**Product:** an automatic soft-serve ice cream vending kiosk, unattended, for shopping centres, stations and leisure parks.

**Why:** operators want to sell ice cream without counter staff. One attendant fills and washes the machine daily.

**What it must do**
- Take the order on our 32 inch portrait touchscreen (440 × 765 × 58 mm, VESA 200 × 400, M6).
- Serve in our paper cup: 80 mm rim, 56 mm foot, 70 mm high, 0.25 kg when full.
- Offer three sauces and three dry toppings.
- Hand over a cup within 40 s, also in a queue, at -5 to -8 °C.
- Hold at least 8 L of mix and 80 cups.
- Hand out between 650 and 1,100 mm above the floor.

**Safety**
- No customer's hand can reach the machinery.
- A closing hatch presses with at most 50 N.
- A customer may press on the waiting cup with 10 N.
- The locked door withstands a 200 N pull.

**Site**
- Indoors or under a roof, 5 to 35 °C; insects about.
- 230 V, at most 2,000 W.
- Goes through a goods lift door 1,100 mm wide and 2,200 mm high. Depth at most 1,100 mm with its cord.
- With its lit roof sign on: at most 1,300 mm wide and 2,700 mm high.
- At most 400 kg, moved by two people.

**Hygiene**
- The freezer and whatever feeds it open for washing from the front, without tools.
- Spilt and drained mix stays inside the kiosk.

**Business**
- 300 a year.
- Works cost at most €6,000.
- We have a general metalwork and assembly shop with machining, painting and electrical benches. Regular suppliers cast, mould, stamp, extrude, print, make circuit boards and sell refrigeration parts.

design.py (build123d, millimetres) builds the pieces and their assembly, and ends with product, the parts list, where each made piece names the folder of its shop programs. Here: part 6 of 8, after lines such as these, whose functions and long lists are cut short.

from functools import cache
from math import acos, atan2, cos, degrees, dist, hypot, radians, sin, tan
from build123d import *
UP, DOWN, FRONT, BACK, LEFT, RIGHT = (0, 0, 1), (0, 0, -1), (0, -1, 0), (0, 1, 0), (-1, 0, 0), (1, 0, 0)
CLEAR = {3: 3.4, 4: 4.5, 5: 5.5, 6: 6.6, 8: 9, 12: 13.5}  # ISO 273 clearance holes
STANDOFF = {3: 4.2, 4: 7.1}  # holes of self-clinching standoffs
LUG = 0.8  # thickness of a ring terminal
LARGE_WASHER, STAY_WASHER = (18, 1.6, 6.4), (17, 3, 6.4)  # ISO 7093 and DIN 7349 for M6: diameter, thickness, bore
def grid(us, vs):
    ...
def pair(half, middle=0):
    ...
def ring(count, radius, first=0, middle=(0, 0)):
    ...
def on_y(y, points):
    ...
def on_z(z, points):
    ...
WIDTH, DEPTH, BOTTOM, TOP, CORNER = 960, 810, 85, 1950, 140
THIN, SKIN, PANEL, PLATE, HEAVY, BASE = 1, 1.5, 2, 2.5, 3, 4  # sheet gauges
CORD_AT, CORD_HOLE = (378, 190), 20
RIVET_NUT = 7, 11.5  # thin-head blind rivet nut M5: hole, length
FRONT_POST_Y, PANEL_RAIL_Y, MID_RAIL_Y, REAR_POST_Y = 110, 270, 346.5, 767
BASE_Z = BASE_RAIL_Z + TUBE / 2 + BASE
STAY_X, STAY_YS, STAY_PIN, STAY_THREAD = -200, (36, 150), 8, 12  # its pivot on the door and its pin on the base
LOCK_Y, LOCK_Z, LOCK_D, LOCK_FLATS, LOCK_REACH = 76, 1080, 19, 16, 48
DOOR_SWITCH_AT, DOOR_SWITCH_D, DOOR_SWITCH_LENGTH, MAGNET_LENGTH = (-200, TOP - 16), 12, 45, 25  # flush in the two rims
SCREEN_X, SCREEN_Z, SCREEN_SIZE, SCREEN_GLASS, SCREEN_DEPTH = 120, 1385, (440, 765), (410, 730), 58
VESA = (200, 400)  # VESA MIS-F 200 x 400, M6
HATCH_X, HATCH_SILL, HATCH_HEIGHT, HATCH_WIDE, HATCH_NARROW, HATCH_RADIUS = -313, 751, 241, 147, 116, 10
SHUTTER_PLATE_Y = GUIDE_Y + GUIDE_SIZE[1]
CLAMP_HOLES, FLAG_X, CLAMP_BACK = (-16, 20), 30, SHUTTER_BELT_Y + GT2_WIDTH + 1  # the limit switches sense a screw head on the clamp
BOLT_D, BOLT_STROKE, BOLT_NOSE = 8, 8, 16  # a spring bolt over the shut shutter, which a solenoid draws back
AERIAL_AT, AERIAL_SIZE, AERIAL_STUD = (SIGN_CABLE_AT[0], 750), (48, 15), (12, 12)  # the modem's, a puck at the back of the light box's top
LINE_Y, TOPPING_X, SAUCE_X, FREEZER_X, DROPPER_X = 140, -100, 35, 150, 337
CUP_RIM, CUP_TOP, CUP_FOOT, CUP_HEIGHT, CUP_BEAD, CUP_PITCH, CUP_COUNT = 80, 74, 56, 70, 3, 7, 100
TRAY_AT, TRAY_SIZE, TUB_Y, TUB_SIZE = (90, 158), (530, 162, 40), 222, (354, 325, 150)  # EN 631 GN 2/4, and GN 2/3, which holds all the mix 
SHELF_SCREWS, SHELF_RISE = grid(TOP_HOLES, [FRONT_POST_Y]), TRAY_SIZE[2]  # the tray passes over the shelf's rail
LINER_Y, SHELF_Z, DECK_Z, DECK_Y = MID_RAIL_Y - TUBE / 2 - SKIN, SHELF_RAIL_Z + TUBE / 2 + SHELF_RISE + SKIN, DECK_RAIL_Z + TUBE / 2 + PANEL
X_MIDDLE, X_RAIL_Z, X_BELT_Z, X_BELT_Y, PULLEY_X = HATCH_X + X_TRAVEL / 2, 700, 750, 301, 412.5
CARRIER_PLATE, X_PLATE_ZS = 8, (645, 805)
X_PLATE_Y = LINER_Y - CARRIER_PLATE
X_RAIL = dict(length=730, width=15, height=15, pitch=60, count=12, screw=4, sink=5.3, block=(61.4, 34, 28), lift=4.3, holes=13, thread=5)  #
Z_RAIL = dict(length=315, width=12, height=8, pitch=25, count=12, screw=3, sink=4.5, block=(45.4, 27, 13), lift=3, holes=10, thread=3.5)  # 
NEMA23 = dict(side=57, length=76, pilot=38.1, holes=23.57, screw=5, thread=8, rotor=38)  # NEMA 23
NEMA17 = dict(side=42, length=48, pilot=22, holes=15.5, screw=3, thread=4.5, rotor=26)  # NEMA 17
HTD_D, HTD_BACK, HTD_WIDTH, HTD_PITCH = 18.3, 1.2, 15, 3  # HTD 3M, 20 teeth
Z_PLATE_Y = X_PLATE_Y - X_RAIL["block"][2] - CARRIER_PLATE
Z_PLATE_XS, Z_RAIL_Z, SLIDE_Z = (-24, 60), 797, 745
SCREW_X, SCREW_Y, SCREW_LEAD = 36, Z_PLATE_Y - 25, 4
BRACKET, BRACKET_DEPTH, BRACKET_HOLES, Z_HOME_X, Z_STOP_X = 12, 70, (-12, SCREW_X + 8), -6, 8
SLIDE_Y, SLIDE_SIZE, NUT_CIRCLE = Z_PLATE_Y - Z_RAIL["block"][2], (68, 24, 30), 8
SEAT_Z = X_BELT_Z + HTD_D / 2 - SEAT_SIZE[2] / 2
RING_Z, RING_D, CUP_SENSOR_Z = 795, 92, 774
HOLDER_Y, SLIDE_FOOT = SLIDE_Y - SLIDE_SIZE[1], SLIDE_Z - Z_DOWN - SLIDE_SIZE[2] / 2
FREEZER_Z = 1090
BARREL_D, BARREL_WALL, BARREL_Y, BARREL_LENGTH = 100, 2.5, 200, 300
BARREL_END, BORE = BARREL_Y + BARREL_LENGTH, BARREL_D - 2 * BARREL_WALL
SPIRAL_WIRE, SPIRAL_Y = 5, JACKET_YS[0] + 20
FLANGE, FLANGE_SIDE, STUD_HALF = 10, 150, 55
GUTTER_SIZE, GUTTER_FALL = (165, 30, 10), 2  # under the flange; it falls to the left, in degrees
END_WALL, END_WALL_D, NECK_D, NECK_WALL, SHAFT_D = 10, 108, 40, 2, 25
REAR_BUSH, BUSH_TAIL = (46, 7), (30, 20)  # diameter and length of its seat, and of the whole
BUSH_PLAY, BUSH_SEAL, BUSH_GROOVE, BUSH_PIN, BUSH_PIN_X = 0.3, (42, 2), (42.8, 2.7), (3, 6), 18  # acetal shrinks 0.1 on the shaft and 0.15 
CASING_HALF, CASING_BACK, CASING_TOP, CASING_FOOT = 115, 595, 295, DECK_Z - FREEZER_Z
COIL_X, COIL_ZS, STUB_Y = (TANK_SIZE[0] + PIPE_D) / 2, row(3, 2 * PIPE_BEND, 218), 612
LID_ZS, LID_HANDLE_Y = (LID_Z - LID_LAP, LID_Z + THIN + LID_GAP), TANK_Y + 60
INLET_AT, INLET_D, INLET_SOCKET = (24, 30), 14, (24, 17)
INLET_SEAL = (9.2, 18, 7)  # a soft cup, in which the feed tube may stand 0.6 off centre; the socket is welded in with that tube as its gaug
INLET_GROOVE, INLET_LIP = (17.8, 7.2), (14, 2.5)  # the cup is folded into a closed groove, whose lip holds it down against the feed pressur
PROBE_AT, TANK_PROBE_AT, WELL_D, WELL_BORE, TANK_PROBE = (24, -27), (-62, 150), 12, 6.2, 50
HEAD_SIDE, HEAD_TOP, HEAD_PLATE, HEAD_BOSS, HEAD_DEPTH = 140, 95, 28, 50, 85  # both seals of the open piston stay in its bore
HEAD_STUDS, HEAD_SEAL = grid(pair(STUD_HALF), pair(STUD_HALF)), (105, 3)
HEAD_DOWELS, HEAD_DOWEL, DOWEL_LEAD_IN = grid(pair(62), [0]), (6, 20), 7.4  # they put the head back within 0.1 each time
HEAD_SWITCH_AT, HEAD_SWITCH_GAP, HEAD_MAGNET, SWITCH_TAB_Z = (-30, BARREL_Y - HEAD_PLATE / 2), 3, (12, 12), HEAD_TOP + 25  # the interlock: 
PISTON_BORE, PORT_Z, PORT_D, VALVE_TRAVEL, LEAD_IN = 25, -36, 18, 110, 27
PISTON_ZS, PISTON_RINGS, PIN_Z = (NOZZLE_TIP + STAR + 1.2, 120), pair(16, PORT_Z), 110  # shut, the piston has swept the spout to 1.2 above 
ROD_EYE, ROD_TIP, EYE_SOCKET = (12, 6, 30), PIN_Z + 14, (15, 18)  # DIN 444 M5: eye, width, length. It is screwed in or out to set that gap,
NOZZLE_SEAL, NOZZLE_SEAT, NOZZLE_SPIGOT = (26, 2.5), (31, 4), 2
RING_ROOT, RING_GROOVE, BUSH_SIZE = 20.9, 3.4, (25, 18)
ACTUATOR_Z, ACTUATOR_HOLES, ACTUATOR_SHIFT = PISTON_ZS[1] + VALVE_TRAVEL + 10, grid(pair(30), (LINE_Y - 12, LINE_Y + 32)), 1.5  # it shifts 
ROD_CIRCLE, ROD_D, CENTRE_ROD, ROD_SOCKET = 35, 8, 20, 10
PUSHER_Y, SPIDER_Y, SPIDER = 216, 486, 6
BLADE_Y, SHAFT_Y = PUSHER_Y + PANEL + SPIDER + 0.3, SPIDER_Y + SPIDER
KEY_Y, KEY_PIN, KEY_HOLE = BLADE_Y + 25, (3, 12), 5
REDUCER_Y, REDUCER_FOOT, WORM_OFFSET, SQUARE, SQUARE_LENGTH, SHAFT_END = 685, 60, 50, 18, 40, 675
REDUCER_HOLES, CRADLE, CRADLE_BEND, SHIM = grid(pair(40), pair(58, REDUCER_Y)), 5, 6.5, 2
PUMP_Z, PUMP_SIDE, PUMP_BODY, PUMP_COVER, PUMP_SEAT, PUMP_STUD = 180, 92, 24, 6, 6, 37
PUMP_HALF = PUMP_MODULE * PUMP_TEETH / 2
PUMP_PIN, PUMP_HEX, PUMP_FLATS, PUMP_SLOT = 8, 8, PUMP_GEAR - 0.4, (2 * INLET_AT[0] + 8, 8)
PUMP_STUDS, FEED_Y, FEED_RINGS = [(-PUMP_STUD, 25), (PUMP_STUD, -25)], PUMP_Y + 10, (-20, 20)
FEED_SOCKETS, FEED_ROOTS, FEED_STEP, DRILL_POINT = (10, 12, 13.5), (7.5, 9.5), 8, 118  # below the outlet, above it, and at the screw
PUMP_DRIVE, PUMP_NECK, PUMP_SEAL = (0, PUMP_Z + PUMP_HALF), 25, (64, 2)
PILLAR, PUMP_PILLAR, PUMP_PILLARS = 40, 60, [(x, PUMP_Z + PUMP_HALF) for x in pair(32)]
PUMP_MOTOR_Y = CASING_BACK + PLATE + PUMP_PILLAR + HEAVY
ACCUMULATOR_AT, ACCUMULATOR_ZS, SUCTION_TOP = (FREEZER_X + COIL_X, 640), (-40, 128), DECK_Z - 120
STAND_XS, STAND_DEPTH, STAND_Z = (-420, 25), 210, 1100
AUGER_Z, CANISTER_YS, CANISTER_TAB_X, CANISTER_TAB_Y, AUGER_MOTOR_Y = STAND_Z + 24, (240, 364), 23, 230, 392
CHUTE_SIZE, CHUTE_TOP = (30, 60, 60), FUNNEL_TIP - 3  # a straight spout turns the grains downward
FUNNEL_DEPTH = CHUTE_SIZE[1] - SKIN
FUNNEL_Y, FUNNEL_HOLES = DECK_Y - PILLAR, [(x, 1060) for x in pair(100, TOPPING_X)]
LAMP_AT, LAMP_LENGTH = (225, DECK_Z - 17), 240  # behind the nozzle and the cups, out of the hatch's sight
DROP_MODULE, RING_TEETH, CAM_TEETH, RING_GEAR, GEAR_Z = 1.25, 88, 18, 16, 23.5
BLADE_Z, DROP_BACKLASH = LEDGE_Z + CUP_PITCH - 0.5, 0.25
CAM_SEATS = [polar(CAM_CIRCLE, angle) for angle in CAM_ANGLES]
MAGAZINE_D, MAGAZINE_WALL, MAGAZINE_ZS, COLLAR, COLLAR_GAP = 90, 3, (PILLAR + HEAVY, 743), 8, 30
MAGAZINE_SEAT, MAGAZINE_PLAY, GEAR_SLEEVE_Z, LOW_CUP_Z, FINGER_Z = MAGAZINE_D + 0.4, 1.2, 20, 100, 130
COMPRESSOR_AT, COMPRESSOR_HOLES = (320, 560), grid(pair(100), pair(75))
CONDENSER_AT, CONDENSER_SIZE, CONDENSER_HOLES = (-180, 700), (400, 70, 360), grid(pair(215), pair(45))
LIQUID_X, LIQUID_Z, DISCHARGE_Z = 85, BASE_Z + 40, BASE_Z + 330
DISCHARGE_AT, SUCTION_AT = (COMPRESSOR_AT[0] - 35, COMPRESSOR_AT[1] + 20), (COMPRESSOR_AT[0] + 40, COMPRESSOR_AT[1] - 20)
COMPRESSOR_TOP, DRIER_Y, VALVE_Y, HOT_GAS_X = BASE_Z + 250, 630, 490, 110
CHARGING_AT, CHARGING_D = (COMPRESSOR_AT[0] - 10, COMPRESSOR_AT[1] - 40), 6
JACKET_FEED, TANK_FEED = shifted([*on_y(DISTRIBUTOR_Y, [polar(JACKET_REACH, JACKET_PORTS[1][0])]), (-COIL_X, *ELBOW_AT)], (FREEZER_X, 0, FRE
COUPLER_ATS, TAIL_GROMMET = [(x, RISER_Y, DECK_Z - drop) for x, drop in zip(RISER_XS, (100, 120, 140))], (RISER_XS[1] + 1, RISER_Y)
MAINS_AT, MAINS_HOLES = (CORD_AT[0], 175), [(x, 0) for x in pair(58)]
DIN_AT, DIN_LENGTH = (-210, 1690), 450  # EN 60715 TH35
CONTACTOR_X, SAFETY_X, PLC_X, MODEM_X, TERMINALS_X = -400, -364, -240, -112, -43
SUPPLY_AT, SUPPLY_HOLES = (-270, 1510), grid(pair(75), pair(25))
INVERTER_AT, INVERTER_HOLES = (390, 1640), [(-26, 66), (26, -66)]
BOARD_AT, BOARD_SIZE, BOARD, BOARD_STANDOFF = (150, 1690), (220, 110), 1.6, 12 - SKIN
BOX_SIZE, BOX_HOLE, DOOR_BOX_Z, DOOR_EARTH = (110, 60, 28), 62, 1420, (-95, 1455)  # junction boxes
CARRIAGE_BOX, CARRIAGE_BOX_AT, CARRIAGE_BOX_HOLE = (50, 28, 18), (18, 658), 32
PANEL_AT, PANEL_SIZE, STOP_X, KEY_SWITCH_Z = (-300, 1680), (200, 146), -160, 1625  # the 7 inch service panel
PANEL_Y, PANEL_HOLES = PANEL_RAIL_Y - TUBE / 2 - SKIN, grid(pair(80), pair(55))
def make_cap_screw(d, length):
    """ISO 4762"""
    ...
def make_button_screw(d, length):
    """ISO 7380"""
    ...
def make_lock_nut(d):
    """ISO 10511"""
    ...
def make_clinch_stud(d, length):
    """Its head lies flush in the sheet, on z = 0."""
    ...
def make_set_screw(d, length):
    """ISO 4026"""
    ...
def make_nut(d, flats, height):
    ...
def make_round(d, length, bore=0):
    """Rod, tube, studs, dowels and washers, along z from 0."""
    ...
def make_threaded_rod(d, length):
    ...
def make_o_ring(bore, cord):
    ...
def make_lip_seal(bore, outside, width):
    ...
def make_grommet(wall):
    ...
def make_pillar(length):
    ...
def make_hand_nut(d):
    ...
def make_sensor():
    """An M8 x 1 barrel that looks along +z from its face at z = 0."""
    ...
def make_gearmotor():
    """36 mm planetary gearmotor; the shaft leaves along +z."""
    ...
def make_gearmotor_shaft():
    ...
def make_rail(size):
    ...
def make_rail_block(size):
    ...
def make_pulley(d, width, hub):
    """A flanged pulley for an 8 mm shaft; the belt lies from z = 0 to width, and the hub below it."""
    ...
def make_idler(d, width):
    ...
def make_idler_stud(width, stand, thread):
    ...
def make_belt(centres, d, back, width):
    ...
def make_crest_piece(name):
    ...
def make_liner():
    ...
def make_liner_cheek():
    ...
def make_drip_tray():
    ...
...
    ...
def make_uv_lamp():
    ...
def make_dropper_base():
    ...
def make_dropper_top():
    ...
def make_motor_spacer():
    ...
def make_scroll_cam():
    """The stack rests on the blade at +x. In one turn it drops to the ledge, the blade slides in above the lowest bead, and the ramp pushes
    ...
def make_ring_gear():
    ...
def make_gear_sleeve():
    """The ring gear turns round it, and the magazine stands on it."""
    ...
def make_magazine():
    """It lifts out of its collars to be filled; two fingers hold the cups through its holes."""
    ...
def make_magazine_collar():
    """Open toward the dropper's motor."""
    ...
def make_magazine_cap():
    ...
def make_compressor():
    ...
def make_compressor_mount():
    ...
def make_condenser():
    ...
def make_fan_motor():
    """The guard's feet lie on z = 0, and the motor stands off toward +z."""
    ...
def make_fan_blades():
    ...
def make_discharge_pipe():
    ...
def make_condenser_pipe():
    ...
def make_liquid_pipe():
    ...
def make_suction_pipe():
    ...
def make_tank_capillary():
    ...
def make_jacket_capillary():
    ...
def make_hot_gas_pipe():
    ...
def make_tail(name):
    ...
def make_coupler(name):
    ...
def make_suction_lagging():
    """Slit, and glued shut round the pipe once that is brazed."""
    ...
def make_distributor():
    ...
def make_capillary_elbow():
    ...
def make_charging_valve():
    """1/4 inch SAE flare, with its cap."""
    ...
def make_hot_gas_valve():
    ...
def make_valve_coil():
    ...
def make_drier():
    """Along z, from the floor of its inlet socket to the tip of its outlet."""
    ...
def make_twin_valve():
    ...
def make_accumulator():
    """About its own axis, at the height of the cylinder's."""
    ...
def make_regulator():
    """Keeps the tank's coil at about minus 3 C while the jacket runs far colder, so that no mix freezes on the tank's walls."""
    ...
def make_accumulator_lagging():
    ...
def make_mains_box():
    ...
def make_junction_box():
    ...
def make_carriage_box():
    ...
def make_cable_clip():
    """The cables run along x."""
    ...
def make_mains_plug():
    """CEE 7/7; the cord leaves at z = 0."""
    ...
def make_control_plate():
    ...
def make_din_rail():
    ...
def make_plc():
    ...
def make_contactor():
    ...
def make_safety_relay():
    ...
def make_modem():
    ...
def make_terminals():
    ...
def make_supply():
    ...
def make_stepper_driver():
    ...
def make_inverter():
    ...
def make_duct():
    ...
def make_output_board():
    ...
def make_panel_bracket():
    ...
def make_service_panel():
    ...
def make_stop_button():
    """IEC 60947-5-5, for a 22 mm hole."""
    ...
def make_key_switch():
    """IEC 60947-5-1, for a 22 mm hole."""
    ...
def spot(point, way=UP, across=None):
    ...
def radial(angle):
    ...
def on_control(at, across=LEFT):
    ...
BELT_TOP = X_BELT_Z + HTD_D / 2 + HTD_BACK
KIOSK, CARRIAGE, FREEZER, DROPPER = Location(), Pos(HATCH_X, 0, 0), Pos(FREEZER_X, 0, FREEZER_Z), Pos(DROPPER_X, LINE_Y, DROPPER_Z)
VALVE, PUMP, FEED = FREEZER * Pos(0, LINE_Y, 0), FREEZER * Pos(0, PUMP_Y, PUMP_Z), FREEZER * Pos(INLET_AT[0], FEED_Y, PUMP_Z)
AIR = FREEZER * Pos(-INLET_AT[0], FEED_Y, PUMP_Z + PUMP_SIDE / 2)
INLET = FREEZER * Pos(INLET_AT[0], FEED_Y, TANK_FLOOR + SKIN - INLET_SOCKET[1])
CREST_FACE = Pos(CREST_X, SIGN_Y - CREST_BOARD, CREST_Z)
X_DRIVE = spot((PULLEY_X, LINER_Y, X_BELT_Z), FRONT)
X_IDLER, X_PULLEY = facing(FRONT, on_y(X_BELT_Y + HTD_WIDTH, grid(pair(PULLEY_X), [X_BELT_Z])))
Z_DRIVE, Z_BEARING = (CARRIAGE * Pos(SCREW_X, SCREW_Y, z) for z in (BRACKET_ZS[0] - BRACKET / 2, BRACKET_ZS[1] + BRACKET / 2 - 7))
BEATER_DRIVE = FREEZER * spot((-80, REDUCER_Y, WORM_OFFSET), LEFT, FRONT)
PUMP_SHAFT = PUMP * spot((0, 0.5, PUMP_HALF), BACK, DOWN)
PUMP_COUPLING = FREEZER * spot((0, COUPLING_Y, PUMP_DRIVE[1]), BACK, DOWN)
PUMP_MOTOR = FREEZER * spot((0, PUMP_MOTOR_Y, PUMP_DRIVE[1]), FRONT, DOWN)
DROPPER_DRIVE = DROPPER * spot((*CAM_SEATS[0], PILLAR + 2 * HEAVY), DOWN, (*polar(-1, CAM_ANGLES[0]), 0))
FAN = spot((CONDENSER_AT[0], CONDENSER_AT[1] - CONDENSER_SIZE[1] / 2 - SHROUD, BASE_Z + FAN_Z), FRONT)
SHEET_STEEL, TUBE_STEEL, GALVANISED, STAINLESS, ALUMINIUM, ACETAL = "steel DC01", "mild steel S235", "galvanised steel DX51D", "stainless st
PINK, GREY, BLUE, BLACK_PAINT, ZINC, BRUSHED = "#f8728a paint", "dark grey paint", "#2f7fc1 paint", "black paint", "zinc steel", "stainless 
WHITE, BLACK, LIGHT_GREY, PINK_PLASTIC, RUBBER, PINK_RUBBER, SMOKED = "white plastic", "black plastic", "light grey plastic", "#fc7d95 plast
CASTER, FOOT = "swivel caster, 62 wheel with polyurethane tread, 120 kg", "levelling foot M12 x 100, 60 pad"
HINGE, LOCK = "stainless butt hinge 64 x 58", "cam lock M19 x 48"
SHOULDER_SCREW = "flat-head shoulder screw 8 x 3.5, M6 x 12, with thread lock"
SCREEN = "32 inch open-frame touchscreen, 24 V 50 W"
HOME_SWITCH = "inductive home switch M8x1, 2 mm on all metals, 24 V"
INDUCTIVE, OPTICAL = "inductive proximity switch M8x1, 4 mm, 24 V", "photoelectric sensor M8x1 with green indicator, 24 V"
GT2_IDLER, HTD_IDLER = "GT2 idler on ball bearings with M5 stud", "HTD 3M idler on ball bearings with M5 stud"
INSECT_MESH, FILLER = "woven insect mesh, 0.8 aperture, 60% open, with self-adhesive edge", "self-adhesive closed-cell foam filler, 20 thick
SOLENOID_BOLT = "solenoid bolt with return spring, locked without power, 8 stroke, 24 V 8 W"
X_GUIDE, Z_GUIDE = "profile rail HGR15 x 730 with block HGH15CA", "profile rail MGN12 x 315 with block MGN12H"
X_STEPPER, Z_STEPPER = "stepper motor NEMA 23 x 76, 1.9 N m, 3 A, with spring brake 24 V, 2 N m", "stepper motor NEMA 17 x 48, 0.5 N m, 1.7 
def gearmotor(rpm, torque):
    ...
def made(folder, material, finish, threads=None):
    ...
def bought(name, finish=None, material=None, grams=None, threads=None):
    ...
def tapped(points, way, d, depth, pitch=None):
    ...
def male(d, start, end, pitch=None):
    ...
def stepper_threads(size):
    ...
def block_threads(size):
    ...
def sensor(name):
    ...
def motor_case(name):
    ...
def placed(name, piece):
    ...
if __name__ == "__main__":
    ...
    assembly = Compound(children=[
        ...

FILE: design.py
        CREST_FACE * make_crest_piece("left curl"),  # Crest left curl-1
        CREST_FACE * make_crest_piece("left drop"),  # Crest left drop-1
        CREST_FACE * make_crest_piece("hook"),  # Crest hook-1
        CREST_FACE * make_crest_piece("stem"),  # Crest stem-1
        CREST_FACE * make_crest_piece("dot"),  # Crest dot-1
        CREST_FACE * make_crest_piece("crescent"),  # Crest crescent-1
        CREST_FACE * make_crest_piece("wave"),  # Crest wave-1
        CREST_FACE * make_crest_piece("tower"),  # Crest tower-1
        CREST_FACE * make_crest_piece("flame"),  # Crest flame-1
        CREST_FACE * make_crest_piece("right drop"),  # Crest right drop-1
        CREST_FACE * make_crest_piece("trees"),  # Crest trees-1
        CREST_FACE * make_crest_piece("right curl"),  # Crest right curl-1
        CREST_FACE * make_crest_piece("long bar"),  # Crest long bar-1
        CREST_FACE * make_crest_piece("short bar"),  # Crest short bar-1
        KIOSK * make_liner(),  # Liner-1
        *placed("Liner cheek", make_liner_cheek()),  # Liner cheek
        *placed("Button screw M5x12", make_button_screw(5, 12)),  # Button screw M5x12
        *placed("Shelf spacer", make_round(15, SHELF_RISE, 5.3)),  # Shelf spacer
        *placed("Shelf screw", make_button_screw(5, 50)),  # Shelf screw
        Pos(*TRAY_AT, SHELF_Z) * make_drip_tray(),  # Drip tray-1
        Pos(TRAY_AT[0], TUB_Y, BASE_Z + TUB_SIZE[2]) * make_waste_tub(),  # Waste tub-1
        KIOSK * make_tub_stop(),  # Tub stop-1
        *placed("Tub sensor", make_sensor()),  # Tub sensor
        Pos(0, X_PLATE_Y, 0) * make_x_plate(),  # X plate-1
        *placed("X plate screw", make_cap_screw(5, 20)),  # X plate screw
        spot((X_MIDDLE, X_PLATE_Y, X_RAIL_Z), FRONT) * make_rail(X_RAIL),  # X rail-1
        spot((HATCH_X, X_PLATE_Y, X_RAIL_Z), FRONT) * make_rail_block(X_RAIL),  # X block-1
        *placed("Cap screw M4x16", make_cap_screw(4, 16)),  # Cap screw M4x16
        *placed("X buffer", make_buffer()),  # X buffer
        X_DRIVE * make_x_motor(),  # X motor-1
        X_DRIVE * make_x_rotor(),  # X rotor-1
        *placed("X motor washer", make_round(10, 1, 5.3)),  # X motor washer
        *placed("X motor screw", make_button_screw(5, 16)),  # X motor screw
        X_PULLEY * make_pulley(HTD_D, HTD_WIDTH, 11),  # X pulley-1
        *placed("X idler stud", make_idler_stud(HTD_WIDTH, 6, 7)),  # X idler stud
        X_IDLER * make_idler(HTD_D, HTD_WIDTH),  # X idler-1
        spot((0, X_BELT_Y + HTD_WIDTH, X_BELT_Z), FRONT) * make_belt(2 * PULLEY_X, HTD_D, HTD_BACK, HTD_WIDTH),  # X belt-1
        *placed("X home sensor", make_sensor()),  # X home sensor
        Pos(0, X_PLATE_Y, 0) * make_drip_cover(),  # Drip cover-1
        CARRIAGE * Pos(0, Z_PLATE_Y + CARRIER_PLATE, SEAT_Z) * make_belt_seat(),  # Belt seat-1
        CARRIAGE * Pos(0, Z_PLATE_Y + CARRIER_PLATE, BELT_TOP) * make_belt_cap(),  # Belt cap-1
        *placed("Cap screw M3x10", make_cap_screw(3, 10)),  # Cap screw M3x10
        CARRIAGE * Pos(0, Z_PLATE_Y, 0) * make_z_plate(),  # Z plate-1
        *placed("Belt seat screw", make_button_screw(4, 16)),  # Belt seat screw
        CARRIAGE * spot((0, Z_PLATE_Y, Z_RAIL_Z), FRONT, UP) * make_rail(Z_RAIL),  # Z rail-1
        CARRIAGE * spot((0, Z_PLATE_Y, SLIDE_Z), FRONT, UP) * make_rail_block(Z_RAIL),  # Z block-1
        *placed("Lift bracket", make_lift_bracket()),  # Lift bracket
        Z_DRIVE * make_z_motor(),  # Z motor-1
        Z_DRIVE * make_lead_screw(),  # Lead screw-1
        CARRIAGE * Pos(SCREW_X, SCREW_Y, SLIDE_Z - SLIDE_SIZE[2] / 2) * make_lead_nut(),  # Lead nut-1
        *placed("Z motor screw", make_cap_screw(3, 16)),  # Z motor screw
        Z_BEARING * make_round(22, 7, 12.6),  # Screw bearing outer-1
        Z_BEARING * make_round(12.5, 7, 8),  # Screw bearing inner-1
        CARRIAGE * Pos(0, SLIDE_Y, SLIDE_Z) * make_lift_slide(),  # Lift slide-1
        *placed("Lead nut screw", make_cap_screw(3, 35)),  # Lead nut screw
        CARRIAGE * Pos(0, HOLDER_Y, 0) * make_cup_holder(),  # Cup holder-1
        CARRIAGE * Pos(0, HOLDER_Y, 0) * make_holder_rib(),  # Holder rib-1
        *placed("Holder screw", make_cap_screw(3, 30)),  # Holder screw
        *placed("Z home sensor", make_sensor()),  # Z home sensor
        *placed("Z stop screw", make_cap_screw(4, 25)),  # Z stop screw
        *placed("Z stop nut", make_nut(4, 7, 3.2)),  # Z stop nut
        *placed("Cup sensor", make_sensor()),  # Cup sensor
        CARRIAGE * make_carrier_shield(),  # Carrier shield-1
        CARRIAGE * make_chain_arm(),  # Chain arm-1
        *placed("Chain arm screw", make_button_screw(4, 10)),  # Chain arm screw
        *placed("Chain end", make_chain_end()),  # Chain end
        *placed("Locking screw M4x6", make_button_screw(4, 6)),  # Locking screw M4x6
        KIOSK * make_delivery_box(),  # Delivery box-1
        KIOSK * make_delivery_tray(),  # Delivery tray-1
        CARRIAGE * Pos(0, LINE_Y, RING_Z + (CUP_HEIGHT - CUP_BEAD) / 2) * make_cup(),  # Cup-1
        KIOSK * make_deck(),  # Deck-1
        FREEZER * make_barrel(),  # Barrel-1
        FREEZER * spot((0, SPIRAL_Y, 0), BACK, DOWN) * make_spiral(),  # Spiral-1
        FREEZER * make_sleeve(),  # Sleeve-1
        *placed("Jacket ring", make_jacket_ring()),  # Jacket ring
        FREEZER * spot((0, BARREL_END + END_WALL, 0), FRONT) * make_end_wall(),  # End wall-1
        FREEZER * make_neck(),  # Neck-1
        *placed("Neck drain", make_neck_drain()),  # Neck drain
        FREEZER * make_mix_inlet(),  # Mix inlet-1

        INLET * make_inlet_socket(),  # Inlet socket-1
        INLET * Pos(0, 0, INLET_SOCKET[1] - INLET_LIP[1] - INLET_SEAL[2]) * make_lip_seal(*INLET_SEAL),  # Inlet seal-1
        FREEZER * make_jacket_outlet(),  # Jacket outlet-1
        FREEZER * make_jacket_inlet(),  # Jacket inlet-1
        FREEZER * make_flange(),  # Flange-1
        FREEZER * make_casing(),  # Casing-1
        FREEZER * Pos(-GUTTER_SIZE[0] / 2, DECK_Y, CASING_FOOT + 0.5) * Rot(0, -GUTTER_FALL, 0) * make_gutter(),  # Gutter-1
        FREEZER * make_casing_side(),  # Casing side-1
        FREEZER * make_casing_back(),  # Casing back-1
        FREEZER * make_casing_top(),  # Casing top-1
        FREEZER * make_tank_trough(),  # Tank trough-1
        FREEZER * make_tank_front(),  # Tank front-1
        FREEZER * make_tank_back(),  # Tank back-1
        FREEZER * spot(*on_y(CASING_BACK + PLATE, [TANK_PROBE_AT]), BACK) * make_probe_well(),  # Probe well-1
        FREEZER * make_tank_coil(),  # Tank coil-1
        PUMP * Pos(0, PUMP_BODY, 0) * make_pump_seat(),  # Pump seat-1
        FREEZER * make_pump_neck(),  # Pump neck-1
        FREEZER * make_foam(),  # Insulation-1
        FREEZER * make_tank_lid(),  # Tank lid-1
        *placed("Lid end", make_lid_end()),  # Lid end
        FREEZER * make_lid_liner(),  # Lid liner-1
        FREEZER * Pos(0, LID_HANDLE_Y, LID_ZS[1] + SKIN) * make_lid_handle(),  # Lid handle-1
        *placed("Cylinder probe", make_probe(CASING_BACK + PLATE - BARREL_END - END_WALL)),  # Cylinder probe
        *placed("Tank probe", make_probe(TANK_PROBE)),  # Tank probe
        FREEZER * spot((0, BARREL_END, 0), BACK) * make_rear_bush(),  # Rear bush-1
        FREEZER * spot((0, BARREL_END + REAR_BUSH[1] / 2, 0), BACK) * make_o_ring(*BUSH_SEAL),  # Bush seal-1
        FREEZER * spot((BUSH_PIN_X, BARREL_END + END_WALL, 0), FRONT) * make_round(*BUSH_PIN),  # Bush pin-1
        FREEZER * spot((0, SHAFT_Y, 0), BACK) * make_shaft_seal(),  # Shaft seal-1
        FREEZER * spot((0, SHAFT_Y, 0), BACK) * make_beater_shaft(),  # Beater shaft-1
        *placed("Spider", make_spider()),  # Spider
        FREEZER * make_end_pusher(),  # End pusher-1
        *placed("Beater bar", make_beater_bar()),  # Beater bar
        *placed("Key pin", make_round(*KEY_PIN)),  # Key pin
        FREEZER * spot((0, SHAFT_Y + ROD_SOCKET, 0), FRONT) * make_centre_rod(),  # Centre rod-1
        FREEZER * spot((0, PUSHER_Y + 13, 0), BACK, radial(30)) * make_beater_helix(),  # Beater helix-1
        *placed("Scraper blade", make_scraper_blade()),  # Scraper blade
        FREEZER * make_head(),  # Head-1
        FREEZER * spot((0, BARREL_Y - 0.4 * HEAD_SEAL[1], 0), FRONT) * make_o_ring(*HEAD_SEAL),  # Head seal-1
        FREEZER * spot((0, BARREL_Y - BUSH_SIZE[1], 0), BACK) * make_front_bush(),  # Front bush-1
        *placed("Head stud", make_threaded_rod(8, 54)),  # Head stud
        *placed("Head dowel", make_round(*HEAD_DOWEL)),  # Head dowel
        FREEZER * spot((*HEAD_SWITCH_AT, HEAD_TOP), DOWN) * make_round(*HEAD_MAGNET),  # Head magnet-1
        FREEZER * Pos(*HEAD_SWITCH_AT, SWITCH_TAB_Z) * make_switch_tab(),  # Switch tab-1
        FREEZER * spot((*HEAD_SWITCH_AT, HEAD_TOP + HEAD_SWITCH_GAP), DOWN) * make_threaded_rod(DOOR_SWITCH_D, DOOR_SWITCH_LENGTH),  # Head switch-1
        *placed("Hand nut", make_hand_nut(8)),  # Hand nut
        VALVE * make_nozzle(),  # Nozzle-1
        VALVE * Pos(0, 0, (NOZZLE_SPIGOT + NOZZLE_SEAT[1] - HEAD_SIDE) / 2) * make_o_ring(*NOZZLE_SEAL),  # Nozzle seal-1
        *placed("Nozzle screw", make_thumb_screw(16)),  # Nozzle screw
        VALVE * make_piston(),  # Piston-1
        *placed("Piston seal", make_o_ring(20.5, 2.5)),  # Piston seal
        VALVE * spot((PISTON_BORE / 2, 0, PIN_Z), RIGHT) * make_release_pin(),  # Release pin-1
        *placed("Release nut", make_knurled_nut()),  # Release nut
        FREEZER * make_actuator_bracket(),  # Actuator bracket-1
        VALVE * Pos(0, 0, ACTUATOR_Z) * make_actuator(),  # Valve actuator-1
        VALVE * Pos(0, 0, ACTUATOR_Z) * make_actuator_rod(),  # Actuator rod-1
        VALVE * Pos(0, 0, PIN_Z) * make_rod_eye(),  # Rod eye-1
        VALVE * spot((0, 0, ROD_TIP), DOWN) * make_nut(5, 8, 2.7),  # Rod eye nut-1
        *placed("Actuator screw", make_button_screw(5, 10)),  # Actuator screw
        FREEZER * make_cradle(),  # Cradle-1
        FREEZER * Pos(0, REDUCER_Y, 0) * make_reducer(),  # Reducer-1
        FREEZER * Pos(0, REDUCER_Y, 0) * make_worm_wheel(),  # Worm wheel-1
        BEATER_DRIVE * make_beater_motor(),  # Beater stator-1
        BEATER_DRIVE * make_beater_rotor(),  # Beater rotor-1
        *placed("Reducer shim", make_round(24, SHIM, CLEAR[8])),  # Reducer shim
        *placed("Reducer screw", make_cap_screw(8, 30)),  # Reducer screw
        *placed("Reducer nut", make_lock_nut(8)),  # Reducer nut
        PUMP * make_pump_body(),  # Pump body-1
        PUMP * Pos(0, -PUMP_COVER, 0) * make_pump_cover(),  # Pump cover-1
        *placed("Pump seal", make_o_ring(*PUMP_SEAL)),  # Pump seal
        PUMP * spot((0, PUMP_BODY - 5, PUMP_HALF), BACK) * make_lip_seal(10, 18, 5),  # Pump shaft seal-1
        PUMP * spot((0, 0.05, PUMP_HALF), BACK, DOWN) * make_drive_gear(),  # Drive gear-1
        PUMP * spot((0, 0.05, -PUMP_HALF), BACK, DOWN) * make_idler_gear(),  # Idler gear-1
        PUMP * spot((0, 1, -PUMP_HALF), BACK) * make_round(PUMP_PIN, 20),  # Idler pin-1
        PUMP_SHAFT * make_pump_shaft(),  # Pump shaft-1
        *placed("Pump stud", make_threaded_rod(6, 48)),  # Pump stud
        *placed("Pump hand nut", make_hand_nut(6)),  # Pump hand nut
        FEED * make_feed_tube(),  # Feed tube-1
        *placed("Check valve", make_check_valve()),  # Check valve
        *placed("Relief valve", make_relief_valve()),  # Relief valve
        *placed("Feed screw", make_thumb_screw(20)),  # Feed screw
        FEED * Pos(0, 0, FEED_RINGS[0]) * make_o_ring(FEED_ROOTS[0], 1.5),  # Feed seal-1
        FEED * Pos(0, 0, FEED_RINGS[1]) * make_o_ring(FEED_ROOTS[1], 1.5),  # Upper feed seal-1
        AIR * make_air_tube(),  # Air tube-1
        *placed("Air jet", make_air_jet()),  # Air jet
        *placed("Mix jet", make_mix_jet()),  # Mix jet
        *placed("Pump pillar", make_pillar(PUMP_PILLAR)),  # Pump pillar
        *placed("Pillar M4x40", make_pillar(PILLAR)),  # Pillar M4x40
        FREEZER * Pos(0, PUMP_MOTOR_Y - HEAVY, PUMP_DRIVE[1]) * make_pump_motor_plate(),  # Pump motor plate-1
        PUMP_MOTOR * make_gearmotor(),  # Pump motor-1
        PUMP_MOTOR * make_gearmotor_shaft(),  # Pump motor shaft-1
        PUMP_COUPLING * make_coupling(),  # Pump coupling-1
        *placed("Pump set screw", make_set_screw(4, 8)),  # Pump set screw
        KIOSK * make_dosing_stand(),  # Dosing stand-1
        *placed("Panel grommet", make_grommet(PANEL)),  # Panel grommet
        Pos(TOPPING_X, AUGER_MOTOR_Y, 0) * make_auger_bracket(),  # Auger bracket-1
        Pos(0, 0, STAND_Z) * make_bottle_fence(),  # Bottle fence-1
        *placed("Canister", make_canister()),  # Canister
        *placed("Canister lid", make_canister_lid()),  # Canister lid
        *placed("Spout flap", make_spout_flap()),  # Spout flap
        *placed("Auger", make_auger()),  # Auger
        *placed("Canister screw", make_cap_screw(4, 8)),  # Canister screw
        *placed("Auger motor", make_gearmotor()),  # Auger motor
        *placed("Auger motor shaft", make_gearmotor_shaft()),  # Auger motor shaft
        *placed("Auger motor screw", make_button_screw(3, 6)),  # Auger motor screw
        Pos(TOPPING_X, FUNNEL_Y, 0) * make_funnel_back(),  # Funnel back-1
        Pos(TOPPING_X, FUNNEL_Y - SKIN - FUNNEL_DEPTH, 0) * make_funnel_front(),  # Funnel front-1
        Pos(TOPPING_X, LINE_Y, CHUTE_TOP) * make_funnel_spout(),  # Funnel spout-1
        *placed("Sauce pump", make_sauce_pump()),  # Sauce pump
        *placed("Sauce rotor", make_sauce_rotor()),  # Sauce rotor
        *placed("Sauce bottle", make_bottle()),  # Sauce bottle
        KIOSK * make_spout_bracket(),  # Spout bracket-1
        *placed("Spout", make_spout()),  # Spout
        spot((LAMP_AT[0], DECK_Y, LAMP_AT[1]), FRONT) * make_uv_lamp(),  # UV lamp-1
        DROPPER * make_dropper_base(),  # Dropper base-1
        *placed("Dropper screw", make_button_screw(5, 10)),  # Dropper screw
        *placed("Scroll cam", make_scroll_cam()),  # Scroll cam
        DROPPER * Pos(0, 0, GEAR_Z) * Rot(0, 0, 180 / RING_TEETH) * make_ring_gear(),  # Ring gear-1
        DROPPER * make_dropper_top(),  # Dropper top-1
        DROPPER * Pos(0, 0, GEAR_SLEEVE_Z) * make_gear_sleeve(),  # Gear sleeve-1
        DROPPER * Pos(*CAM_SEATS[0], PILLAR + HEAVY) * make_motor_spacer(),  # Motor spacer-1
        DROPPER_DRIVE * make_gearmotor(),  # Dropper motor-1
        DROPPER_DRIVE * make_gearmotor_shaft(),  # Dropper motor shaft-1
        *placed("Dropper motor screw", make_button_screw(3, 10)),  # Dropper motor screw
        DROPPER * Pos(0, 0, MAGAZINE_ZS[0]) * make_magazine(),  # Magazine-1
        *placed("Magazine collar", make_magazine_collar()),  # Magazine collar
        *placed("Collar spacer", make_round(8, COLLAR_GAP, 4.3)),  # Collar spacer
        *placed("Collar screw", make_cap_screw(4, 60)),  # Collar screw
        DROPPER * Pos(0, 0, MAGAZINE_ZS[1]) * make_magazine_cap(),  # Magazine cap-1
        DROPPER * Pos(0, 0, BLADE_Z) * make_cup_stack(),  # Cup stack-1
        *placed("Button screw M4x10", make_button_screw(4, 10)),  # Button screw M4x10
        *placed("Index sensor", make_sensor()),  # Index sensor
        *placed("Low cup sensor", make_sensor()),  # Low cup sensor
        Pos(*COMPRESSOR_AT, BASE_Z) * make_compressor(),  # Compressor-1
        *placed("Compressor mount", make_compressor_mount()),  # Compressor mount
        *placed("Compressor washer", make_round(*LARGE_WASHER)),  # Compressor washer
        *placed("Compressor screw", make_cap_screw(6, 35)),  # Compressor screw
        Pos(*CONDENSER_AT, BASE_Z) * make_condenser(),  # Condenser-1
        FAN * make_fan_motor(),  # Fan motor-1
        FAN * make_fan_blades(),  # Fan blades-1
        *placed("Fan screw", make_button_screw(5, 12)),  # Fan screw
        KIOSK * make_discharge_pipe(),  # Discharge pipe-1
        KIOSK * make_condenser_pipe(),  # Condenser pipe-1
        KIOSK * make_liquid_pipe(),  # Liquid pipe-1
        KIOSK * make_suction_pipe(),  # Suction pipe-1
        KIOSK * make_tank_capillary(),  # Tank capillary-1
        KIOSK * make_jacket_capillary(),  # Jacket capillary-1
        KIOSK * make_hot_gas_pipe(),  # Hot gas pipe-1
        Pos(JACKET_FEED) * make_distributor(),  # Distributor-1
        spot(TANK_FEED, BACK) * make_capillary_elbow(),  # Capillary elbow-1
        KIOSK * make_tail("tank"),  # Tank tail-1
        KIOSK * make_tail("jacket"),  # Jacket tail-1
        KIOSK * make_tail("hot gas"),  # Hot gas tail-1
        Pos(COUPLER_ATS[0]) * make_coupler("tank"),  # Tank coupler-1
        Pos(COUPLER_ATS[1]) * make_coupler("jacket"),  # Jacket coupler-1
        Pos(COUPLER_ATS[2]) * make_coupler("hot gas"),  # Hot gas coupler-1
        Pos(*CHARGING_AT, COMPRESSOR_TOP) * make_charging_valve(),  # Charging valve-1
        Pos(HOT_GAS_X, DISCHARGE_AT[1], DISCHARGE_Z) * make_hot_gas_valve(),  # Hot gas valve-1
        spot((LIQUID_X, DRIER_Y, LIQUID_Z), FRONT) * make_drier(),  # Filter drier-1
        Pos(LIQUID_X, VALVE_Y, BASE_Z) * make_twin_valve(),  # Twin valve-1
        *placed("Valve coil", make_valve_coil()),  # Valve coil
        Pos(*ACCUMULATOR_AT, FREEZER_Z) * make_accumulator(),  # Accumulator-1
        Pos(*ACCUMULATOR_AT, FREEZER_Z + COIL_ZS[0]) * make_regulator(),  # Pressure regulator-1
        Pos(*ACCUMULATOR_AT, FREEZER_Z) * make_accumulator_lagging(),  # Accumulator lagging-1
        KIOSK * make_suction_lagging(),  # Suction lagging-1
        Pos(*MAINS_AT, BASE_Z) * make_mains_box(),  # Mains box-1
        KIOSK * make_control_plate(),  # Control plate-1
        *placed("Control grommet", make_grommet(SKIN)),  # Control grommet
        on_control(DIN_AT) * make_din_rail(),  # DIN rail-1
        on_control((CONTACTOR_X, DIN_AT[1])) * make_contactor(),  # Contactor-1
        on_control((SAFETY_X, DIN_AT[1])) * make_safety_relay(),  # Safety relay-1
        on_control((PLC_X, DIN_AT[1])) * make_plc(),  # PLC-1
        on_control((MODEM_X, DIN_AT[1])) * make_modem(),  # Modem-1
        on_control((TERMINALS_X, DIN_AT[1])) * make_terminals(),  # Terminals-1
        on_control(SUPPLY_AT, RIGHT) * make_supply(),  # Power supply-1
        *placed("Stepper driver", make_stepper_driver()),  # Stepper driver
        on_control(INVERTER_AT) * make_inverter(),  # Inverter-1
        *placed("Wire duct", make_duct()),  # Wire duct
        *placed("Frame earth screw", make_cap_screw(4, 6)),  # Frame earth screw
        *placed("Earth stud", make_clinch_stud(4, 10)),  # Earth stud
        *placed("Earth lug", make_round(9, LUG, 4.3)),  # Earth lug
        *placed("Earth nut", make_lock_nut(4)),  # Earth nut
        spot((CORD_AT[0], REAR_POST_Y, 18.5), FRONT) * make_mains_plug(),  # Mains plug-1
        *placed("Junction box", make_junction_box()),  # Junction box
        spot((HATCH_X, SHUTTER_PLATE_Y + PLATE, DOOR_BOX_Z), BACK) * make_junction_box(),  # Door box-1
        CARRIAGE * spot((CARRIAGE_BOX_AT[0], Z_PLATE_Y + CARRIER_PLATE, CARRIAGE_BOX_AT[1]), BACK) * make_carriage_box(),  # Carriage box-1
        *placed("Cable clip", make_cable_clip()),  # Cable clip
        on_control(BOARD_AT) * Pos(0, 0, BOARD_STANDOFF) * make_output_board(),  # Output board-1
        *placed("Board spacer", make_round(STANDOFF[3], BOARD_STANDOFF + SKIN, 3)),  # Board spacer
        Pos(0, PANEL_Y, 0) * make_panel_bracket(),  # Panel bracket-1
        spot((PANEL_AT[0], PANEL_Y, PANEL_AT[1]), FRONT) * make_service_panel(),  # Service panel-1
        spot((STOP_X, PANEL_Y, PANEL_AT[1]), FRONT) * make_stop_button(),  # Stop button-1
        *placed("Ring nut M22", make_nut(22, 28, 5)),  # Ring nut M22
        spot((STOP_X, PANEL_Y, KEY_SWITCH_Z), FRONT) * make_key_switch(),  # Key switch-1
    ])

    pieces = {
        # Cabinet
        "Post": made("post", TUBE_STEEL, GREY),
        "Side rail": made("side_rail", TUBE_STEEL, GREY),
        "Base rail": made("base_rail", TUBE_STEEL, GREY),
        "Cross rail": made("cross_rail", TUBE_STEEL, GREY),
        "Leg": made("leg", TUBE_STEEL, GREY),
        "Caster plate": made("caster_plate", TUBE_STEEL, GREY),
        "Foot plate": made("foot_plate", TUBE_STEEL, GREY),
        "Foot weld nut": bought("ISO4032 M12", "steel", "mild steel S235"),
        "Base deck": made("base_deck", SHEET_STEEL, GREY),
        "Left skin": made("left_skin", SHEET_STEEL, PINK),
        "Right skin": made("right_skin", SHEET_STEEL, PINK),
        "Roof": made("roof", SHEET_STEEL, PINK),
        "Floor": made("floor", SHEET_STEEL, PINK),
        "Front rim": made("front_rim", SHEET_STEEL, PINK),
        "Rear wall": made("rear_wall", SHEET_STEEL, PINK),
        "Cabinet hinge pad": made("hinge_pad", TUBE_STEEL, PINK),
        "Lock pad": made("lock_pad", TUBE_STEEL, PINK),
        "Rail nut": bought("thin-head blind rivet nut M5", ZINC, "steel", 2, tapped([(0, 0, 0)], UP, 5, RIVET_NUT[1])),
        "Clinch nut M5": bought("CLINCH M5"),
        "Clinch nut M6": bought("CLINCH M6"),
        "Rear cover": made("rear_cover", SHEET_STEEL, PINK),
        "Air duct": made("air_duct", SHEET_STEEL, PINK),
        "Cover screw": bought("ISO7380 M5x6"),
        "Air filter": bought("washable filter mat 50 x 5 on hook-and-loop tape", "black foam", "foam", 8),
        "Floor mesh": bought(INSECT_MESH, BRUSHED, "stainless steel", 110),
        "Wall mesh": bought(INSECT_MESH, BRUSHED, "stainless steel", 35),
        "Cover mesh": bought(INSECT_MESH, BRUSHED, "stainless steel", 90),
        "Corner seal": bought(FILLER, "black foam", "foam", 1),
        "Deck seal": bought(FILLER, "black foam", "foam", 15),
        "Door gasket": bought("soft polyurethane foam strip 7 x 4.5, self-adhesive", PINK_RUBBER, "foam", 30),
        "Caster top": bought(CASTER, ZINC, "steel", 130),
        "Caster fork": bought(CASTER, ZINC, "steel", 110),
        "Caster wheel": bought(CASTER, BLACK, "PA6", 70),
        "Cap screw M6x10": bought("ISO4762 M6x10 with thread lock"),
        "Foot pad": bought(FOOT, BLACK, "PA6", 30),
        "Foot stem": bought(FOOT, ZINC, "steel", 90, male(12, 30, BOTTOM + 25)),
        "Foot nut": bought("ISO4035 M12"),
        "Fixed leaf": bought(HINGE, "stainless steel", "stainless steel", 110),
        "Door leaf": bought(HINGE, "stainless steel", "stainless steel", 90),
        "Hinge screw": bought("ISO10642 M5x14 with thread lock"),
        "Lock barrel": bought(LOCK, "chrome", "zinc", 70, male(LOCK_D, 0, -44, 1)),
        "Lock plug": bought(LOCK, "chrome", "brass", 28, tapped([(0, 0, 0.2 - LOCK_REACH)], DOWN, 5, 11)),
        "Lock cam": made("lock_cam", STAINLESS, BRUSHED),
        "Lock screw": bought("ISO7380 M5x8 with thread lock"),
        "Lock nut": bought("lock nut M19x1", ZINC, "steel", 5, tapped([(0, 0, 4)], UP, LOCK_D, 4, 1)),
        "Cord gland": bought("cable gland M20x1.5 with strain relief", BLACK, "PA6", 12, male(CORD_HOLE, 0, -10, 1.5)),
        "Gland nut": bought("gland nut M20x1.5", BLACK, "PA6", 3, tapped([(0, 0, 5)], UP, CORD_HOLE, 5, 1.5)),
        "Skin grommet": bought("grommet 16 x 22 for 1.5 sheet", RUBBER, "rubber", 2),
        "Base grommet": bought("grommet 16 x 22 for 4 sheet", RUBBER, "rubber", 2),
        "Door switch": bought("coded magnetic safety switch M12x1, 8 mm assured range, 2 contacts, 24 V", "nickel", "brass", 30, male(DOOR_SWITCH_D, 0, -DOOR_SWITCH_LENGTH, 1)),
        "Sensor nut M12": bought("ISO4035 M12x1"),
        # Door
        "Door face": made("door_face", SHEET_STEEL, PINK),
        "Left door edge": made("left_door_edge", SHEET_STEEL, PINK),
        "Right door edge": made("right_door_edge", SHEET_STEEL, PINK),
        "Door rim": made("door_rim", SHEET_STEEL, PINK),
        "Door magnet": bought("coded magnet M12x1", "nickel", "brass", 18, male(DOOR_SWITCH_D, 0, -MAGNET_LENGTH, 1)),

        "Door ledge": made("door_ledge", SHEET_STEEL, PINK),
        "Shelf seal": bought("self-adhesive wiper strip 25 x 2", RUBBER, "rubber EPDM", 50),
        "Door hinge pad": made("hinge_pad", TUBE_STEEL, PINK),
        "Bezel band": made("bezel_band", SHEET_STEEL, PINK),
        "Bezel face": made("bezel_face", SHEET_STEEL, PINK),
        "Reveal": made("reveal", SHEET_STEEL, PINK),
        "Clinch nut M4": bought("CLINCH M4"),
        "Keeper": made("keeper", STAINLESS, BRUSHED),
        "Locking screw M4x8": bought("ISO7380 M4x8 with thread lock"),
        "Stay bracket": made("stay_bracket", SHEET_STEEL, PINK),
        "Stay": made("stay", STAINLESS, BRUSHED),
        "Stay washer": bought("heavy washer DIN 7349, 6.4 x 17 x 3", ZINC, "steel", 4.5),
        "Stay pivot": bought(SHOULDER_SCREW, ZINC, "steel", 8, male(6, 0, -STAY_THREAD)),
        "Stay pin": bought(SHOULDER_SCREW, ZINC, "steel", 8, male(6, 0, -STAY_THREAD)),
        "Guide strip": made("guide_strip", SHEET_STEEL, PINK),
        "Guide stud": bought("weld stud M4x35, ISO 13918 PT", "steel", "mild steel S235", 4, male(4, 2, 35)),
        "Pane tape": bought("glazing foam tape 5 x 1.5", "black foam", "foam", 10),
        "Pane": made("pane", "acrylic", SMOKED),
        "Pane clip": made("pane_clip", SHEET_STEEL, BLACK_PAINT),
        "Button screw M4x6": bought("ISO7380 M4x6"),
        "LED loop": bought("silicone LED neon strip 12 x 20, 24 V 35 W", "white plastic", "silicone", 800),
        "Screen bar": made("screen_bar", SHEET_STEEL, BLACK_PAINT),
        "Screen case": bought(SCREEN, BLACK, "steel", 8500, tapped(on_y(SCREEN_DEPTH, grid(pair(VESA[0] / 2), pair(VESA[1] / 2))), BACK, 6, 12)),
        "Screen glass": bought(SCREEN, "#f6c9c4 plastic", "glass", 3000),
        "Screen tape": bought("glazing foam tape 12 x 1.5", "black foam", "foam", 12),
        "Screen screw": bought("ISO7380 M6x12 with thread lock"),
        "Computer standoff": bought("STANDOFF M4x25"),
        "Computer": bought("Android computer with audio amplifier and speaker, RS232, 24 V 15 W", BLACK, "aluminium", 500),
        "Locking screw M4x12": bought("ISO7380 M4x12 with thread lock"),
        # Shutter
        "Left guide": made("left_guide", ACETAL, WHITE),
        "Right guide": made("right_guide", ACETAL, WHITE),
        "Shutter": made("shutter", "acrylic", "#dcb957 plastic"),
        "Contact edge": bought("safety contact edge 156 long", RUBBER, "rubber EPDM", 12),
        "Shutter clamp": made("shutter_clamp", "PA12", WHITE, tapped(on_y(0, grid((*CLAMP_HOLES, FLAG_X), [0])), FRONT, 4, 12)),
        "Shutter clamp screw": bought("ISO7380 M4x16"),
        "Hatch seal": bought("self-adhesive pile strip 7 x 7", "dark grey felt", "felt", 2),
        "Shutter plate": made("shutter_plate", GALVANISED, ZINC),
        "Heavy washer M4": bought("heavy washer DIN 7349, 4.3 x 12 x 1.6", ZINC, "steel", 1.2),
        "Lock nut M4": bought("ISO10511 M4"),
        "Shutter motor": motor_case(gearmotor(120, 0.3)),
        "Shutter motor shaft": bought(gearmotor(120, 0.3), "steel", "steel", 25),
        "Locking screw M3x8": bought("ISO7380 M3x8 with thread lock"),
        "Shutter pulley": bought("GT2 pulley, 25 teeth, 8 bore", "aluminium", "aluminium", 6, tapped([(8, 0, -4.5)], RIGHT, 4, 4)),
        "Pulley set screw": bought("ISO4026 M4x4 with thread lock"),
        "Shutter idler stud": bought(GT2_IDLER, ZINC, "steel", 9, male(5, -7.5, -17.5)),
        "Shutter idler nut": bought("ISO10511 M5"),
        "Shutter idler": bought(GT2_IDLER, "aluminium", "aluminium", 5),
        "Shutter belt": bought("toothed belt GT2 670 x 6", RUBBER, "rubber CR", 6),
        "Bolt solenoid": bought(SOLENOID_BOLT, ZINC, "steel", 130, male(BOLT_NOSE, 0, 13.5, 1)),
        "Shutter bolt": bought(SOLENOID_BOLT, "steel", "steel", 32),
        "Bolt nut": bought("ISO4035 M16x1"),
        "Shutter limit sensor": sensor(INDUCTIVE),
        "Sensor nut M8": bought("ISO4035 M8x1"),
        "Beam sensor": sensor("through-beam light barrier M8x1, 24 V"),
        # Roof sign
        "Sign shell": made("sign_shell", SHEET_STEEL, PINK),
        "Sign grommet": bought("grommet 16 x 22 for 1 sheet", RUBBER, "rubber", 2),
        "Aerial": bought("4G puck aerial 48 x 15 with sealing pad and M12x1 stud, IP67, with 1 m lead and SMA plug", BLACK, "ASA", 60, male(AERIAL_STUD[0], 0, -AERIAL_STUD[1], 1)),
        "Sign face": made("sign_face", SHEET_STEEL, PINK),
        "Sign tab": made("sign_tab", SHEET_STEEL, PINK),
        "Plinth": made("plinth", SHEET_STEEL, "#7a3a44 paint"),
        "Plinth washer": bought("large washer ISO 7093, 8.4 x 24 x 2", ZINC, "steel", 6),
        "Plinth screw": bought("ISO7380 M6x10"),
        "Sign back": made("sign_back", SHEET_STEEL, PINK),
        "Button screw M4x8": bought("ISO7380 M4x8"),
        "Sign tape": bought("glazing foam tape 12 x 1.5", "white foam", "foam", 8),
        "Light guide": made("light_guide", "acrylic", WHITE),
        "Sign panel": made("sign_panel", "acrylic", "#ffbfdc plastic"),
        "Sign lamp": bought("LED batten 800, 24 V 10 W", WHITE, "PC", 200),
        "Crest board": made("crest_board", "acrylic", WHITE),
        "Bar board": made("bar_board", "acrylic", WHITE),
        "Crest screw": bought("ISO7380 M6x16"),
        "Crest left curl": made("crest_left_curl", "acrylic", PINK_PLASTIC),
        "Crest left drop": made("crest_left_drop", "acrylic", PINK_PLASTIC),
        "Crest hook": made("crest_hook", "acrylic", PINK_PLASTIC),
        "Crest stem": made("crest_stem", "acrylic", PINK_PLASTIC),
        "Crest dot": made("crest_dot", "acrylic", PINK_PLASTIC),
        "Crest crescent": made("crest_crescent", "acrylic", PINK_PLASTIC),
        "Crest wave": made("crest_wave", "acrylic", PINK_PLASTIC),
        "Crest tower": made("crest_tower", "acrylic", PINK_PLASTIC),
        "Crest flame": made("crest_flame", "acrylic", PINK_PLASTIC),
        "Crest right drop": made("crest_right_drop", "acrylic", PINK_PLASTIC),
        "Crest trees": made("crest_trees", "acrylic", PINK_PLASTIC),
        "Crest right curl": made("crest_right_curl", "acrylic", PINK_PLASTIC),
        "Crest long bar": made("crest_long_bar", "acrylic", PINK_PLASTIC),
        "Crest short bar": made("crest_short_bar", "acrylic", PINK_PLASTIC),
        # Work space
        "Liner": made("liner", STAINLESS, BRUSHED),
        "Liner cheek": made("liner_cheek", STAINLESS, BRUSHED),
        "Button screw M5x12": bought("ISO7380 M5x12"),
        "Shelf spacer": bought("spacer sleeve 15 x 5.3 x 40", BRUSHED, "stainless steel", 48),
        "Shelf screw": bought("ISO7380 M5x50"),
        "Drip tray": bought("gastronorm pan GN 2/4-40 with drain", BRUSHED, "stainless steel", 650),
        "Waste tub": bought("gastronorm pan GN 2/3-150", WHITE, "PP", 560),
        "Tub stop": made("tub_stop", SHEET_STEEL, GREY),
        "Tub sensor": sensor("capacitive level switch M8x1 with two thresholds, 24 V"),
        # X axis
        "X plate": made("x_plate", ALUMINIUM, "aluminium"),
        "X plate screw": bought("ISO4762 M5x20"),
        "X rail": bought(X_GUIDE, "steel", "steel", 1060),
        "X block": bought(X_GUIDE, "steel", "steel", 180, block_threads(X_RAIL)),
        "Cap screw M4x16": bought("ISO4762 M4x16 with thread lock"),
        "X buffer": bought("rubber buffer 20 x 20 with M5 stud", RUBBER, "rubber NR", 12, male(5, 0, -7)),
        "X motor": bought(X_STEPPER, BLACK_PAINT, "steel", 1130, stepper_threads(NEMA23)),
        "X rotor": bought(X_STEPPER, "steel", "steel", 270),
        "X motor washer": bought("ISO7089 M5"),
        "X motor screw": bought("ISO7380 M5x16 with thread lock"),
        "X pulley": bought("HTD 3M pulley, 20 teeth, 8 bore", "aluminium", "aluminium", 16, tapped([(8, 0, -6.25)], RIGHT, 4, 4)),
        "X idler stud": bought(HTD_IDLER, ZINC, "steel", 14, male(5, -6, -13)),
        "X idler": bought(HTD_IDLER, "aluminium", "aluminium", 12),
        "X belt": bought("toothed belt HTD 3M 1710 x 15, 3 mm pitch, food grade", RUBBER, "TPU", 65),
        "X home sensor": sensor(HOME_SWITCH),
        "Drip cover": made("drip_cover", STAINLESS, BRUSHED),
        "Belt seat": made("belt_seat", ALUMINIUM, "aluminium"),
        "Belt cap": made("belt_cap", STAINLESS, BRUSHED),
        "Cap screw M3x10": bought("ISO4762 M3x10 with thread lock"),
        # Z axis
        "Z plate": made("z_plate", ALUMINIUM, "aluminium"),
        "Belt seat screw": bought("ISO7380 M4x16 with thread lock"),
        "Z rail": bought(Z_GUIDE, "steel", "steel", 195),
        "Z block": bought(Z_GUIDE, "steel", "steel", 54, block_threads(Z_RAIL)),
        "Lift bracket": made("lift_bracket", ALUMINIUM, "aluminium", tapped([(Z_HOME_X, SCREW_Y - Z_PLATE_Y, BRACKET / 2)], UP, 8, BRACKET, 1)),
        "Z motor": bought(Z_STEPPER, BLACK_PAINT, "steel", 270, stepper_threads(NEMA17)),
        "Lead screw": bought(Z_STEPPER, "stainless steel", "stainless steel", 200),
        "Lead nut": bought(Z_STEPPER, "brass", "brass", 16, tapped(on_z(0, ring(2, NUT_CIRCLE)), UP, 3, 5)),
        "Z motor screw": bought("ISO4762 M3x16 with thread lock"),
        "Screw bearing outer": bought("BEARING 608"),
        "Screw bearing inner": bought("BEARING 608"),
        "Lift slide": made("lift_slide", ALUMINIUM, "aluminium"),
        "Lead nut screw": bought("ISO4762 M3x35 with thread lock"),
        "Cup holder": made("cup_holder", STAINLESS, BRUSHED),
        "Holder rib": made("holder_rib", STAINLESS, BRUSHED),
        "Holder screw": bought("ISO4762 M3x30 with thread lock"),
        "Z home sensor": sensor(HOME_SWITCH),
        "Z stop screw": bought("ISO4762 M4x25"),
        "Z stop nut": bought("ISO4032 M4"),
        "Cup sensor": sensor(OPTICAL),
        "Carrier shield": made("carrier_shield", STAINLESS, BRUSHED),
        "Chain arm": made("chain_arm", STAINLESS, BRUSHED),
        "Chain arm screw": bought("ISO7380 M4x10 with thread lock"),
        "Chain end": bought("end bracket with tie comb for a drag chain 10 x 16", BLACK, "PA6", 5),
        "Locking screw M4x6": bought("ISO7380 M4x6 with thread lock"),
        "Delivery box": made("delivery_box", STAINLESS, BRUSHED),
        "Delivery tray": made("delivery_tray", STAINLESS, BRUSHED),
        "Cup": {**bought("paper cup 80 x 70", WHITE, "card", 5), "prop": True},
        # Freezer
        "Deck": made("deck", STAINLESS, BRUSHED),
        "Barrel": made("barrel", STAINLESS, BRUSHED),
        "Spiral": made("spiral", STAINLESS, BRUSHED),
        "Sleeve": made("sleeve", STAINLESS, BRUSHED),
        "Jacket ring": made("jacket_ring", STAINLESS, BRUSHED),
        "End wall": made("end_wall", STAINLESS, BRUSHED),
        "Neck": made("neck", STAINLESS, BRUSHED),
        "Neck drain": made("neck_drain", STAINLESS, BRUSHED),
        "Mix inlet": made("mix_inlet", STAINLESS, BRUSHED),
        "Inlet socket": made("inlet_socket", STAINLESS, BRUSHED),
        "Inlet seal": bought("food-grade cup seal 10 x 18 x 7", "#b8452e rubber", "silicone", 1.2),
        "Jacket outlet": made("jacket_outlet", "copper", "copper"),
        "Jacket inlet": made("jacket_inlet", "copper", "copper"),
        "Flange": made("flange", STAINLESS, BRUSHED, tapped(on_y(BARREL_Y, HEAD_STUDS), FRONT, 8, FLANGE)),
        "Casing": made("casing", STAINLESS, BRUSHED),
        "Gutter": made("gutter", STAINLESS, BRUSHED),
        "Casing side": made("casing_side", STAINLESS, BRUSHED),
        "Casing back": made("casing_back", STAINLESS, BRUSHED),
        "Casing top": made("casing_top", STAINLESS, BRUSHED),
        "Tank trough": made("tank_trough", STAINLESS, BRUSHED),
        "Tank front": made("tank_front", STAINLESS, BRUSHED),
        "Tank back": made("tank_back", STAINLESS, BRUSHED),
        "Probe well": made("probe_well", STAINLESS, BRUSHED, tapped([(0, 0, 0)], UP, 8, 10, 1)),
        "Tank coil": made("tank_coil", "copper", "copper"),
        "Pump seat": made("pump_seat", STAINLESS, BRUSHED, tapped(on_y(0, PUMP_STUDS), FRONT, 6, PUMP_SEAT)),
        "Pump neck": made("pump_neck", STAINLESS, BRUSHED),
        "Insulation": bought("two-part polyurethane foaming resin, 40 kg/m3", "#e8d48a foam", "foam", 800),
